A regional grid company is replacing old insulator strings on its 110 kV lines near the coast. It wants a composite suspension insulator that one fitter can carry up the tower and hang alone, so no heavier than 5.5 kg. We'd make 50,000 a year, at a factory cost of 25 euros or less. We're line-hardware and rubber people. Two things to remember: our lathe is far too short for anything near full length, and once steel is hardened we can only grind it.

It takes the old string's place without changing the sag, so 1,240 mm from bearing face to bearing face, give or take 15. Couplings are IEC 60120 size 16, socket at the tower and ball at the conductor clamp. Ball: neck 15.8 to 17 mm, head 31.8 to 33.3 across and 12.1 to 13.4 high, shoulder R23. Socket: slot 19.2 to 20.8, side entry 14.5 to 16.1 high, room inside at least 34.5 across and 20.5 high. The socket needs a lock to IEC 60372, at least 5.5 mm high where it blocks the ball. It mustn't drop off when it's open, and a fitter should free it with pliers or a hot stick at 25 to 250 N.

It's the 120 kN class: it mustn't part below that, and it mustn't take a permanent set at 60 kN, which is the most it sees in service. Highest system voltage is 126 kV. It has to withstand a 550 kV lightning impulse and 230 kV for a minute in rain. There's salt and factory dirt out there and nobody washes these, so give me at least 3,400 mm of leakage path along the surface. They expect 30 years and no repairs.

# The design

**Sharing out 1,240 mm**

The length is fixed, and everything competes for it. Lightning decides how much must stay insulating. Air stands roughly 530 kV per metre against a positive impulse, so 550 kV needs about 1,040 mm of clear path between metal parts. Whatever the end fittings take comes out of the same 1,240 mm, so the joint between steel and rod has to be short.

The core is a glass-epoxy rod with all its fibres lengthwise. It must hold 120 kN, and so must its grip at each end. I compare two grips. A bonded joint 75 mm deep would carry 120,000 / (π × 17.92 × 75) = 28 MPa of average shear, with peaks well above that. I would want twice the depth. That brings the fittings 150 mm closer together and leaves about 940 mm of arc path, which is too little. It also adds a cure to every end. The other grip is a steel barrel crimped straight onto the rod, which takes seconds and suits the 25 euro aim. I choose the crimp.

With the rod 75 mm deep in each fitting, the ball side uses 100 mm of the section length and the socket side 107 mm. That leaves 1,033 mm from mouth to mouth. The arc path, taken round the shed rims to bare barrel, is about 1,090 mm.

**Holding a smooth rod by friction**

The rod is 17.92 mm across, in bores of 18 H7. At 120 kN it carries 120,000 / 252 = 476 MPa, against more than 1,000 MPa for good pultruded bar. Eight dies close the barrel from 33 to 32.6 mm over a length of 52 mm and leave the rod squeezed by 0.26 mm in diameter. With 12 GPa across the fibres and a Poisson's ratio of 0.3, the pressure is about 0.26 / 17.92 × 12,000 / 0.7 = 249 MPa. Over 2,930 mm² and at a friction of 0.2, that gives 146 kN. The rod thins as it stretches, so I count on 130 kN at the loosest fit, still to be tested. A 16 mm rod would be strong enough in itself, but at the same pressure and length its grip falls to 130 × 16 / 17.92 = 116 kN. So the grip sets the rod's size.

The crimp starts 18 mm inside the mouth, so that the fibres are not notched where the rod leaves the steel. It stops 5 mm short of the rod's end, clear of the solid bottom. At the inner end of the crimp the barrel carries 120,000 / 583 = 206 MPa.

The rod is sawn from ground bar and chamfered 1 mm at each end. The lathe cannot take 1,183 mm, so the chamfers are milled. They seat on a small step at the bottom of each bore, which sets the length.

**Two fittings, two ways of making them**

Both fittings are 42CrMo4, quenched and tempered to 30 HRC. That gives a yield near 800 MPa and leaves the barrel ductile enough to crimp. Tempering is at 600 °C, well above the zinc bath, so hot-dip galvanising does not soften them.

The ball fitting is drop forged lying down, parted through its axis. Turning it from bar would waste little steel, but it would cut the grain at the head's shoulder and contour every head with a tool. The end of the barrel slopes 15° for draft. The neck is 16.3 mm and the head 32.2 mm, which leaves room in the gauges for forging tolerance and zinc.

The socket cannot be forged to shape. Its room is 35 mm across behind a 20 mm slot, and the seat lies 6.7 mm higher than the roof of the side entry. Investment casting, with the wax formed round a soluble core, gives that undercut directly. The head is 52 mm across, so the wall at either side of the room is 8.5 mm.

Both bores are drilled at 17.5 mm, then hardened and galvanised with the rest, and honed to 18. Reboring would be quicker, but here hardened steel can only be ground. That means honing 0.25 mm a side, plus the zinc, out of 100,000 bores a year.

**A lock the fitter cannot drop**

Under load, the tower's ball sits behind the socket's lip. It can leave only if it sinks back to the level of the entry. A split pin would block it and needs only a plain hole, but its hold depends on how far someone opens its ends. I prefer a W-shaped spring clip that slides through a window in the back wall.

The clip is 5.7 mm high and lies on the floor. The smallest ball resting on it has its shoulder at 5.7 + 12.1 = 17.8 mm, above the 15.3 mm entry. The largest ball, when seated, clears the clip by 22 − 13.4 − 5.7 = 2.9 mm, so the clip carries no line load. It travels 24.1 mm. Humps hold it locked, and lobes 22 mm wide cannot pass the 16 mm window when it is drawn back. The throat of the window lies 27.8 mm from the axis, outside the 26 mm radius of the head, so the head carries a boss there.

The strip is half-hard 304, 1.5 mm thick. I estimate 420 MPa in the legs, which annealed strip would not spring back from.

**Leakage path against rubber**

For salt and dirt I choose HTV silicone, because water beads on it instead of forming a film. EPDM is cheaper but loses that property outdoors, and nobody washes these.

The sheath is 28 mm across, which puts 5 mm of rubber over the rod and leaves something in hand if the rod lies off centre in the mould. There are 12 sheds of 135 mm, 83.5 mm apart, with smaller ones of 110 mm between them. A large shed adds about 98 mm of path, a small one 74 mm, and the sheath with its collars 1,070 mm. One small shed in each gap gives 3,060 mm, which is short. Two give 12 × 98 + 22 × 74 + 1,070 = 3,870 mm. Making all 34 large would take 0.58 litre more rubber, nearly 0.9 kg. That uses up the whole mass allowance and adds about 30% to the largest material item. The large rims also stand 12.5 mm beyond the small ones, which breaks up running water. The sheds taper to a 2 mm rim, with the sloping side toward the tower and the flat side underneath.

Sheds slid one by one onto an extruded sheath would need a cheaper mould, but they mean 34 bonded joints and the labour to make them. I inject the whole housing in one shot round the crimped core, in a heated mould parted through the axis. At each end it laps the barrel by 12 mm and fills two grooves, because water reaching the rod there can break it. The 6 mm of round barrel between rubber and crimp is where the mould shuts.

**Order of assembly**

Bar, strip, rubber, zinc and primer are bought in. The ball fitting goes on the rod until it bottoms and is crimped, then the socket. I check the length and pull the core to 60 kN before any rubber is spent on it. Then it is primed, moulded and trimmed, and pulled to 60 kN once more, in case the grip has eased in the hot mould. The clip goes in last, eye first through the socket's entry, with its tips pinched to pass the window.

**Check against the brief**

- Section length: met, 1,240 mm nominal, with 15 mm allowed either way for the rod's cut, the fittings and the crimp.
- Mass: met, 4.65 kg calculated, of 5.5 kg allowed.
- Leakage path: met, about 3,870 mm where 3,400 mm is asked.
- Coupling gauges: met as drawn. The ball's neck is 16.3 mm (15.8 to 17), its head 32.2 mm across (31.8 to 33.3) and 12.75 mm high (12.1 to 13.4), its shoulder R23. The socket's slot is 20 mm (19.2 to 20.8), its room 35 mm across (at least 34.5) and 22 mm high (at least 20.5). The entry is 15.3 mm, the middle of its range, which leaves 0.8 mm either way for casting tolerance and zinc. At 16 mm it would be only 0.1 mm inside the limit. The castings are gauged all the same.
- Lock height: met, 5.7 mm against a least height of 5.5 mm. It is held captive at both ends of its travel.
- Unlocking force: to be tested. I estimate 50 to 70 N.
- 120 kN: to be tested. The margin on grip is thin, and I have not counted what the crimp relaxes in the hot mould. Before release, pull tests must set the press, on insulators that have been through the mould. Every finished one is pulled to 60 kN again, because a grip that has eased there could drop a live line. If 120 kN is not reached, the crimp must grow longer, which comes off the arc path. The ball's neck averages 120,000 / 209 = 575 MPa, and both fittings yield locally before full load.
- No set at 60 kN: to be tested. I estimate peaks of 705 MPa at the socket's cheeks and 620 MPa at the ball's neck, against 800.
- 550 kV impulse: to be tested, with about 5% of arc path in hand. If it flashes over, the fittings must get shorter or the rod longer, within the 15 mm. 230 kV in rain: to be tested. The 126 kV system puts 126 / √3 = 73 kV across the insulator, which that test will cover.
- 30 years: to be tested by ageing. Silicone, zinc and the lapped seals serve it. The zinc's thickness is still to be set: coastal air can take 2 to 4 µm a year, or 60 to 120 µm in all.
- 25 euros: not costed. Crimping, one-shot moulding, the forged ball and the smaller sheds serve it; the honing works against it. Before release the pieces must be priced and the moulding and honing times worked out. Those times also decide whether 50,000 a year can be made, which is not shown yet.

design.py (build123d, millimetres) builds the pieces and their assembly, and ends with product, the parts list, where each made piece names the folder of its shop programs. Its other words: bodies: what moves as one, the first standing still; joins: how the copies of a body hold; joints: a tree, each at 0 in the pose drawn; holds_by: the pair that keeps a setting, or hand, or load; stops: copies that meet at the end of a range; followers: pushed along until they touch; order: each copy with the way it comes from, and how far; show: about six seconds of the product at work; stands: false if it is held, hung or bolted down; mounted: what a wall, door or bench holds; in_place: wound, tied or threaded where it sits; limbs: a latch, tab or flap that bends as part of its piece; carries: the load of its use; yearly: how many are made in a year; spec: the ratings, loads, sizes and flows of such a product; tools: tool points with their payload.

FILE: design.py
"""Composite long-rod suspension insulator, 110 kV, 120 kN, ball and socket 16."""
from math import cos, radians, sin, sqrt, tan

from build123d import *

SECTION = 1240  # from the ball's shoulder to the socket's seat
RATED_LOAD = 120000  # N, the specified mechanical load of IEC 61109: it must not part below this, and works at half

# Barrel, alike on both fittings; z runs from its mouth
BARREL_D = 33
ROD_D, ROD_IN, ROD_CHAMFER = 17.92, 75, 1  # bar ground to +-0.02; its chamfer seats on the step at the bore's bottom
BORE_D, DRILL_D, DRILL_POINT, MOUTH_CHAMFER = 18, 17.5, 140, 0.6  # bore H7
BORE_DEPTH = ROD_IN - ROD_CHAMFER + (ROD_D - DRILL_D) / 2
BORE_TIP = ROD_IN + DRILL_D / 2 / tan(radians(DRILL_POINT / 2))
GROOVES, GROOVE_W, GROOVE_D = (2.5, 7.5), 2.5, 30  # key and seal for the collar
# The barrels are made round. Eight hollow-faced dies close them, clear of seal land and bore bottom, and leave ridges.
# The press stops on pressure, whatever the barrel's raw size; about half of the displaced steel flows lengthwise.
# The rod stays squeezed by 0.26 in diameter, at 245 to 285 MPa: it holds 130 kN at the loosest fit and a friction of 0.2
CRIMP_FROM, CRIMP_TO, CRIMP_D, CRIMP_DIES, CRIMP_RIDGE = 18, 70, 32.6, 8, 1.5

# Ball, IEC 60120 size 16
BALL_D, NECK_D = 32.2, 16.3  # inside the gauges with forging tolerance and zinc
CROWN_R, SEAT_R, RIM_R = 50, 23, 3
BALL_LENGTH, BALL_BARREL, SHOULDER_R, SHOULDER_SLOPE = 113, 80, 3, 15
RIM_AT = BALL_D / 2 - RIM_R
CROWN_H = CROWN_R - sqrt((CROWN_R - RIM_R) ** 2 - RIM_AT**2)
BALL_H = CROWN_H + SEAT_R - sqrt((SEAT_R - RIM_R) ** 2 - RIM_AT**2)

# Socket, IEC 60120 size 16A; its entry looks toward +x
SOCKET_BARREL, HEAD_D, HEAD_LENGTH, FLOOR_T = 77, 52, 38, 8
HEAD_BACK_R, HEAD_FRONT_R, HEAD_ROOT_R, ENTRY_EDGE_R = 5, 7, 3, 1.2
SLOT_W, ROOM_D, ENTRY_H, ROOM_H, FLOOR_R = 20, 35, 15.3, 22, 5
FLOOR, SOCKET_LENGTH = SOCKET_BARREL + FLOOR_T, SOCKET_BARREL + HEAD_LENGTH
WINDOW_W, WINDOW_H, WINDOW_FLARE = 16, 7, 0.8  # for the clip
RECESS_W, RECESS_BACK, THROAT = 23, 24.8, 27.8  # takes the clip's lobes clear of the ball
BOSS_W, BOSS_H, BOSS_BACK, BOSS_R, BOSS_EDGE_R = 31, 14, 32.5, 4, 1.5  # round the window
SOCKET_ROLL = 46

# Core rod and housing; z runs from the ball fitting's mouth
FREE_ROD = round(SECTION + BALL_H - BALL_LENGTH - FLOOR - ROOM_H)  # mouth to mouth; the arcing distance over the sheds is 1090
ROD_LENGTH = FREE_ROD + 2 * ROD_IN
SHEATH_D = 28
COLLAR_D, COLLAR_LENGTH, COLLAR_LAP, COLLAR_R = 39, 15.5, 12, 1.5  # a bare round land lies between collar and crimp
LARGE_D, SMALL_D, LARGE_SHEDS, SHEDS_A_PITCH = 135, 110, 12, 3
FIRST_SHED, SHED_PITCH = 56, 83.5
SHED_RIM, SHED_SLOPE, SHED_ROOT_R = 2, 7, 3

# W-clip, after IEC 60372 size 16A: its humps hold it locked, its sprung legs drawn back; lobes and tips end the stroke
CLIP_T, CLIP_H, CLIP_TRAVEL = 1.5, 5.7, 24.1
CLIP_TEMPER = "half-hard, ASTM A666, yield 760 MPa at least"  # the legs work at 420 MPa
CLIP_SPREAD = 2  # degrees that each free leg stands wider than it sits; it takes 50 to 70 N to unlock
CLIP_EYE_R, CLIP_EYE_ANGLE, CLIP_TIP = 2.5, 258, 1.6
# Each leg from the eye on, as (straight, bend, inside radius): neck, lobe, coupling waist, hump, locking waist
CLIP_LEG = [(1.5, -39, 2.5), (33.5, -220, 4), (2, 45, 2.5), (20, -53, 2), (1.5, 138, 2.5)]
LEG_ROOT_X, LEG_ROOT_Y, LEG_SWING = 46.8, 4.5, 4  # the outer legs spring in about their lobes, furthest when the tips are pinched for fitting
CLIP_AT = (-63.6, 0, FLOOR + 0.2)  # the eye's tip, drawn back for coupling


def corners(sketch, *points):
    """The sketch's vertices at these points."""
    return [sketch.vertices().sort_by_distance((*point, 0))[0] for point in points]


def with_barrel(body):
    """A fitting with its bore and seal grooves, as crimped on the rod."""
    bore, drill, outer = BORE_D / 2, DRILL_D / 2, BARREL_D / 2
    with BuildPart() as fitting:
        add(body)
        with BuildSketch(Plane.XZ):
            Polygon((0, 0), (bore + MOUTH_CHAMFER, 0), (bore, MOUTH_CHAMFER), (bore, BORE_DEPTH), (drill, BORE_DEPTH),
                    (drill, ROD_IN), (0, BORE_TIP), align=None)
            Polygon((outer - MOUTH_CHAMFER, 0), (outer, 0), (outer, MOUTH_CHAMFER), align=None)
            with Locations(*[(GROOVE_D / 2, z) for z in GROOVES]):
                Rectangle(BARREL_D - GROOVE_D, GROOVE_W, align=Align.MIN)
        revolve(axis=Axis.Z, mode=Mode.SUBTRACT)
        with BuildSketch(Plane.XY.offset(CRIMP_FROM)):
            Circle(BARREL_D)
            with PolarLocations(BARREL_D / 2, CRIMP_DIES):
                Rectangle(CRIMP_RIDGE, CRIMP_RIDGE, mode=Mode.SUBTRACT)
            Circle(CRIMP_D / 2, mode=Mode.SUBTRACT)
        extrude(amount=CRIMP_TO - CRIMP_FROM, mode=Mode.SUBTRACT)
        with BuildSketch(Plane.XY.offset(CRIMP_FROM)):  # the rod's squeeze and the barrel's stretch are not drawn
            Circle(BORE_D / 2)
            Circle(ROD_D / 2, mode=Mode.SUBTRACT)
        extrude(amount=CRIMP_TO - CRIMP_FROM)
    return fitting.part


def ball_body():
    """Barrel, neck and ball, solid."""
    outer, neck = BARREL_D / 2, NECK_D / 2
    root = (neck, BALL_BARREL + (outer - neck) * tan(radians(SHOULDER_SLOPE)))
    rim = Vector(RIM_AT, BALL_LENGTH - CROWN_H)
    seat, crown = Vector(0, BALL_LENGTH - BALL_H + SEAT_R), Vector(0, BALL_LENGTH - CROWN_R)
    under = (neck, seat.Y - sqrt(SEAT_R**2 - neck**2))
    rim_from, rim_to = (rim + (rim - centre).normalized() * RIM_R for centre in (seat, crown))
    with BuildPart() as body:
        with BuildSketch(Plane.XZ) as profile:
            with BuildLine():
                Polyline((0, BALL_LENGTH), (0, 0), (outer, 0), (outer, BALL_BARREL), root, under)
                RadiusArc(under, rim_from, -SEAT_R)
                RadiusArc(rim_from, rim_to, -RIM_R)
                RadiusArc(rim_to, (0, BALL_LENGTH), -CROWN_R)
            make_face()
            fillet(corners(profile, under), RIM_R)
            fillet(corners(profile, root, (outer, BALL_BARREL)), SHOULDER_R)
        revolve(axis=Axis.Z)
    return body.part


def make_ball_fitting():
    return with_barrel(ball_body())


def half_room(height):
    """Half the section that takes a ball: flat floor, upright wall, roof of the seat's radius, neck slot."""
    wall = ROOM_D / 2
    eave, lip = ((r, FLOOR + height - SEAT_R + sqrt(SEAT_R**2 - r**2)) for r in (wall, SLOT_W / 2))
    with BuildSketch() as half:
        with BuildLine():
            Polyline(lip, (SLOT_W / 2, SOCKET_LENGTH), (0, SOCKET_LENGTH), (0, FLOOR), (wall, FLOOR), eave)
            RadiusArc(eave, lip, -SEAT_R)
        make_face()
        fillet(corners(half, eave, lip), RIM_R)
        fillet(corners(half, (wall, FLOOR)), FLOOR_R)
    return half.sketch


def socket_hollow():
    """Seat, side entry and the clip's window."""
    with BuildPart() as hollow:
        with BuildSketch(Plane.XZ):
            add(half_room(ROOM_H))
        revolve(axis=Axis.Z)
        with BuildSketch(Plane.YZ):
            add(half_room(ENTRY_H))
            mirror(about=Plane.YZ)
        extrude(amount=ROOM_D)
        with BuildSketch(Plane.XY.offset(FLOOR)):
            Polygon((0, 0), (0, RECESS_W / 2), (-RECESS_BACK, RECESS_W / 2), (-THROAT, WINDOW_W / 2),
                    (-ROOM_D, WINDOW_W / 2 + WINDOW_FLARE), (-ROOM_D, 0), align=None)
            mirror(about=Plane.XZ)
        extrude(amount=WINDOW_H)
    return hollow.part


def socket_body():
    """Solid barrel and hollow head."""
    root, back, front = (BARREL_D / 2, SOCKET_BARREL), (HEAD_D / 2, SOCKET_BARREL), (HEAD_D / 2, SOCKET_LENGTH)
    with BuildPart() as body:
        with BuildSketch(Plane.XZ) as profile:
            Polygon((0, 0), (BARREL_D / 2, 0), root, back, front, (0, SOCKET_LENGTH), align=None)
            for corner, radius in (root, HEAD_ROOT_R), (back, HEAD_BACK_R), (front, HEAD_FRONT_R):
                fillet(corners(profile, corner), radius)
        revolve(axis=Axis.Z)
        with BuildSketch(Plane.YZ), Locations((0, FLOOR + WINDOW_H / 2)):
            RectangleRounded(BOSS_W, BOSS_H, BOSS_R)
        extrude(amount=-BOSS_BACK)
        fillet(body.edges(Select.NEW) + body.faces().sort_by(Axis.X)[0].edges(), BOSS_EDGE_R)
        add(socket_hollow(), mode=Mode.SUBTRACT)
        fillet(body.edges(Select.NEW), ENTRY_EDGE_R)
    return body.part


def make_socket_fitting():
    return with_barrel(socket_body())


def make_core_rod():
    with BuildPart() as rod:
        with BuildSketch():
            Circle(ROD_D / 2)
        extrude(amount=ROD_LENGTH)
        chamfer(rod.edges().filter_by(GeomType.CIRCLE), ROD_CHAMFER)
    return rod.part


def shed_section(diameter):
    """Flat below, sloping on top, with a round rim."""
    rim = (diameter - SHED_RIM) / 2
    with BuildSketch() as shed:
        with BuildLine():
            nose = CenterArc((rim, SHED_RIM / 2), SHED_RIM / 2, -90, 180 - SHED_SLOPE)
            top = nose @ 1
            Polyline(top, (0, top.Y + top.X * tan(radians(SHED_SLOPE))), (0, 0), nose @ 0)
        make_face()
    return shed.sketch


def collar_section():
    """Collar over a barrel's mouth."""
    with BuildSketch() as collar:
        with Locations((0, -COLLAR_LAP)):
            Rectangle(COLLAR_D / 2, COLLAR_LENGTH, align=Align.MIN)
        fillet(collar.vertices().group_by(Axis.X)[-1], COLLAR_R)
    return collar.sketch


# Where rod and fittings lie in the housing
ROD_PLACE, BALL_PLACE, SOCKET_PLACE = Pos(0, 0, -ROD_IN), Rot(180, 0, 0), Pos(0, 0, FREE_ROD)


def make_housing():
    with BuildPart() as housing:
        with BuildSketch(Plane.XZ) as profile:
            Rectangle(SHEATH_D / 2, FREE_ROD, align=Align.MIN)
            for n in range((LARGE_SHEDS - 1) * SHEDS_A_PITCH + 1):
                with Locations((0, FIRST_SHED + n * SHED_PITCH / SHEDS_A_PITCH)):
                    add(shed_section(SMALL_D if n % SHEDS_A_PITCH else LARGE_D))
            roots = profile.vertices().group_by(Axis.X)[1].sort_by(Axis.Y)[1:-1]
            fillet(roots, SHED_ROOT_R)
            collar = add(collar_section())
            mirror(collar, about=Plane.XZ.offset(-FREE_ROD / 2))
        revolve(axis=Axis.Z)
        add(ROD_PLACE * make_core_rod(), mode=Mode.SUBTRACT)
        add([BALL_PLACE * make_ball_fitting(), SOCKET_PLACE * make_socket_fitting()], mode=Mode.SUBTRACT)
        with Locations(BALL_PLACE, SOCKET_PLACE):  # no rubber enters the bores
            Cylinder(BORE_D / 2, BORE_DEPTH, align=(Align.CENTER, Align.CENTER, Align.MIN), mode=Mode.SUBTRACT)
    return housing.part


def make_locking_clip():
    with BuildPart() as clip:
        with BuildSketch():
            with BuildLine():
                bend = JernArc((0, 0), (0, 1), CLIP_EYE_R + CLIP_T / 2, -CLIP_EYE_ANGLE / 2)
                for length, angle, radius in CLIP_LEG:
                    straight = Line(bend @ 1, bend @ 1 + (bend % 1) * length)
                    bend = JernArc(straight @ 1, straight % 1, radius + CLIP_T / 2, -angle)
                Line(bend @ 1, bend @ 1 + (bend % 1) * CLIP_TIP)
            trace(line_width=CLIP_T)
            mirror(about=Plane.XZ)
        extrude(amount=CLIP_H)
    return clip.part


LYING = Pos(BALL_LENGTH, 0, LARGE_D / 2) * Rot(SOCKET_ROLL, 0, 0) * Rot(0, 90, 180)
ENTRY = [0, -sin(radians(SOCKET_ROLL)), cos(radians(SOCKET_ROLL))]
CLIP_PLACE = LYING * SOCKET_PLACE * Pos(CLIP_AT)
LEGS = {"near leg": 1, "far leg": -1}

if __name__ == "__main__":
    assembly = Compound(children=[
        LYING * ROD_PLACE * make_core_rod(),  # Core rod-1
        LYING * BALL_PLACE * make_ball_fitting(),  # Ball fitting-1
        LYING * SOCKET_PLACE * make_socket_fitting(),  # Socket fitting-1
        LYING * make_housing(),  # Housing-1
        CLIP_PLACE * make_locking_clip(),  # Locking clip-1
    ])

product = {
    "name": "Composite suspension insulator 110 kV 120 kN",
    "yearly": 50000,
    "pieces": {
        "Core rod": {"folder": "core_rod", "material": "pultruded GRP", "finish": "#c9c58a plastic"},  # lengthwise ECR glass in epoxy, over 1000 MPa
        "Ball fitting": {"folder": "ball_fitting", "material": "alloy steel 42CrMo4", "finish": "zinc steel"},
        "Socket fitting": {"folder": "socket_fitting", "material": "alloy steel 42CrMo4", "finish": "zinc steel"},
        "Housing": {"folder": "housing", "material": "silicone HTV", "finish": "#6f7c9a rubber"},
        "Locking clip": {"folder": "locking_clip", "material": "stainless steel 304", "temper": CLIP_TEMPER, "finish": "stainless steel"},
    },
    "bodies": {"insulator": ["Core rod-1"], "clip": ["Locking clip-1"]},
    "joins": [
        ["Ball fitting-1", "Core rod-1", "crimp"],
        ["Socket fitting-1", "Core rod-1", "crimp"],
        ["Housing-1", "Core rod-1", "overmould"],
        ["Housing-1", "Ball fitting-1", "overmould"],
        ["Housing-1", "Socket fitting-1", "overmould"],
    ],
    "joints": [{"name": "lock", "type": "slide", "on": "insulator", "moves": "clip", "at": list(CLIP_PLACE.position),
                "axis": ENTRY, "range": [0, CLIP_TRAVEL], "holds_by": ["near leg", "Socket fitting-1"]}],
    "stops": [{"joint": "lock", "at": at, "between": ["near leg", "Socket fitting-1"]} for at in (0, CLIP_TRAVEL)],
    "limbs": [{"name": name, "of": "Locking clip-1", "box": [[0, side * LEG_ROOT_Y, -1], [LEG_ROOT_X + CLIP_T, side * WINDOW_W, WINDOW_H]],
               "at": list((CLIP_PLACE * Pos(LEG_ROOT_X, side * LEG_ROOT_Y)).position), "axis": [side, 0, 0], "range": [0, LEG_SWING]}
              for name, side in LEGS.items()],
    "followers": [{"joint": name, "between": [name, "Socket fitting-1"], "toward": -1} for name in LEGS],
    "order": [
        {"put": ["Core rod-1"]},
        {"put": ["Ball fitting-1"], "from": [-1, 0, 0], "travel": ROD_IN + 5},
        {"put": ["Socket fitting-1"], "from": [1, 0, 0], "travel": ROD_IN + 5},
        {"put": ["Housing-1"], "in_place": "poured"},  # injected and cured round the crimped core
        {"put": ["Locking clip-1"], "from": ENTRY, "travel": 95},  # eye first, its tips pinched together to pass the window
    ],
    "show": [{"move": {"lock": CLIP_TRAVEL}, "seconds": 2}, {"move": {"lock": 0}, "seconds": 2}, {"move": {"lock": CLIP_TRAVEL}, "seconds": 2}],
    "stands": False,
    "mounted": ["Socket fitting-1"],
    "carries": [{"on": ["Ball fitting-1"], "newtons": RATED_LOAD / 2, "way": [-1, 0, 0]}],  # the routine test and highest working load
    "spec": {
        "mates": [["Ball fitting-1", "ball 16"], ["Socket fitting-1", "socket 16"]],
        # The unloaded socket is first raised until the ball meets its floor, then slid off
        "swap": {"pull": [-way for way in ENTRY], "grip": "Socket fitting-1", "release": "lock", "live": False, "tools": True},
        "loads": [{"on": "Ball fitting-1", "newtons": RATED_LOAD, "way": [-1, 0, 0], "at": [BALL_H, 0, LARGE_D / 2]}],
        "volts": 110000, "hz": 50, "bil_kv": 550, "ka": 20,  # ka: a flashover arc in the air; it conducts no load current
        "size": [1261, LARGE_D, LARGE_D], "grams": 4650,
    },
}
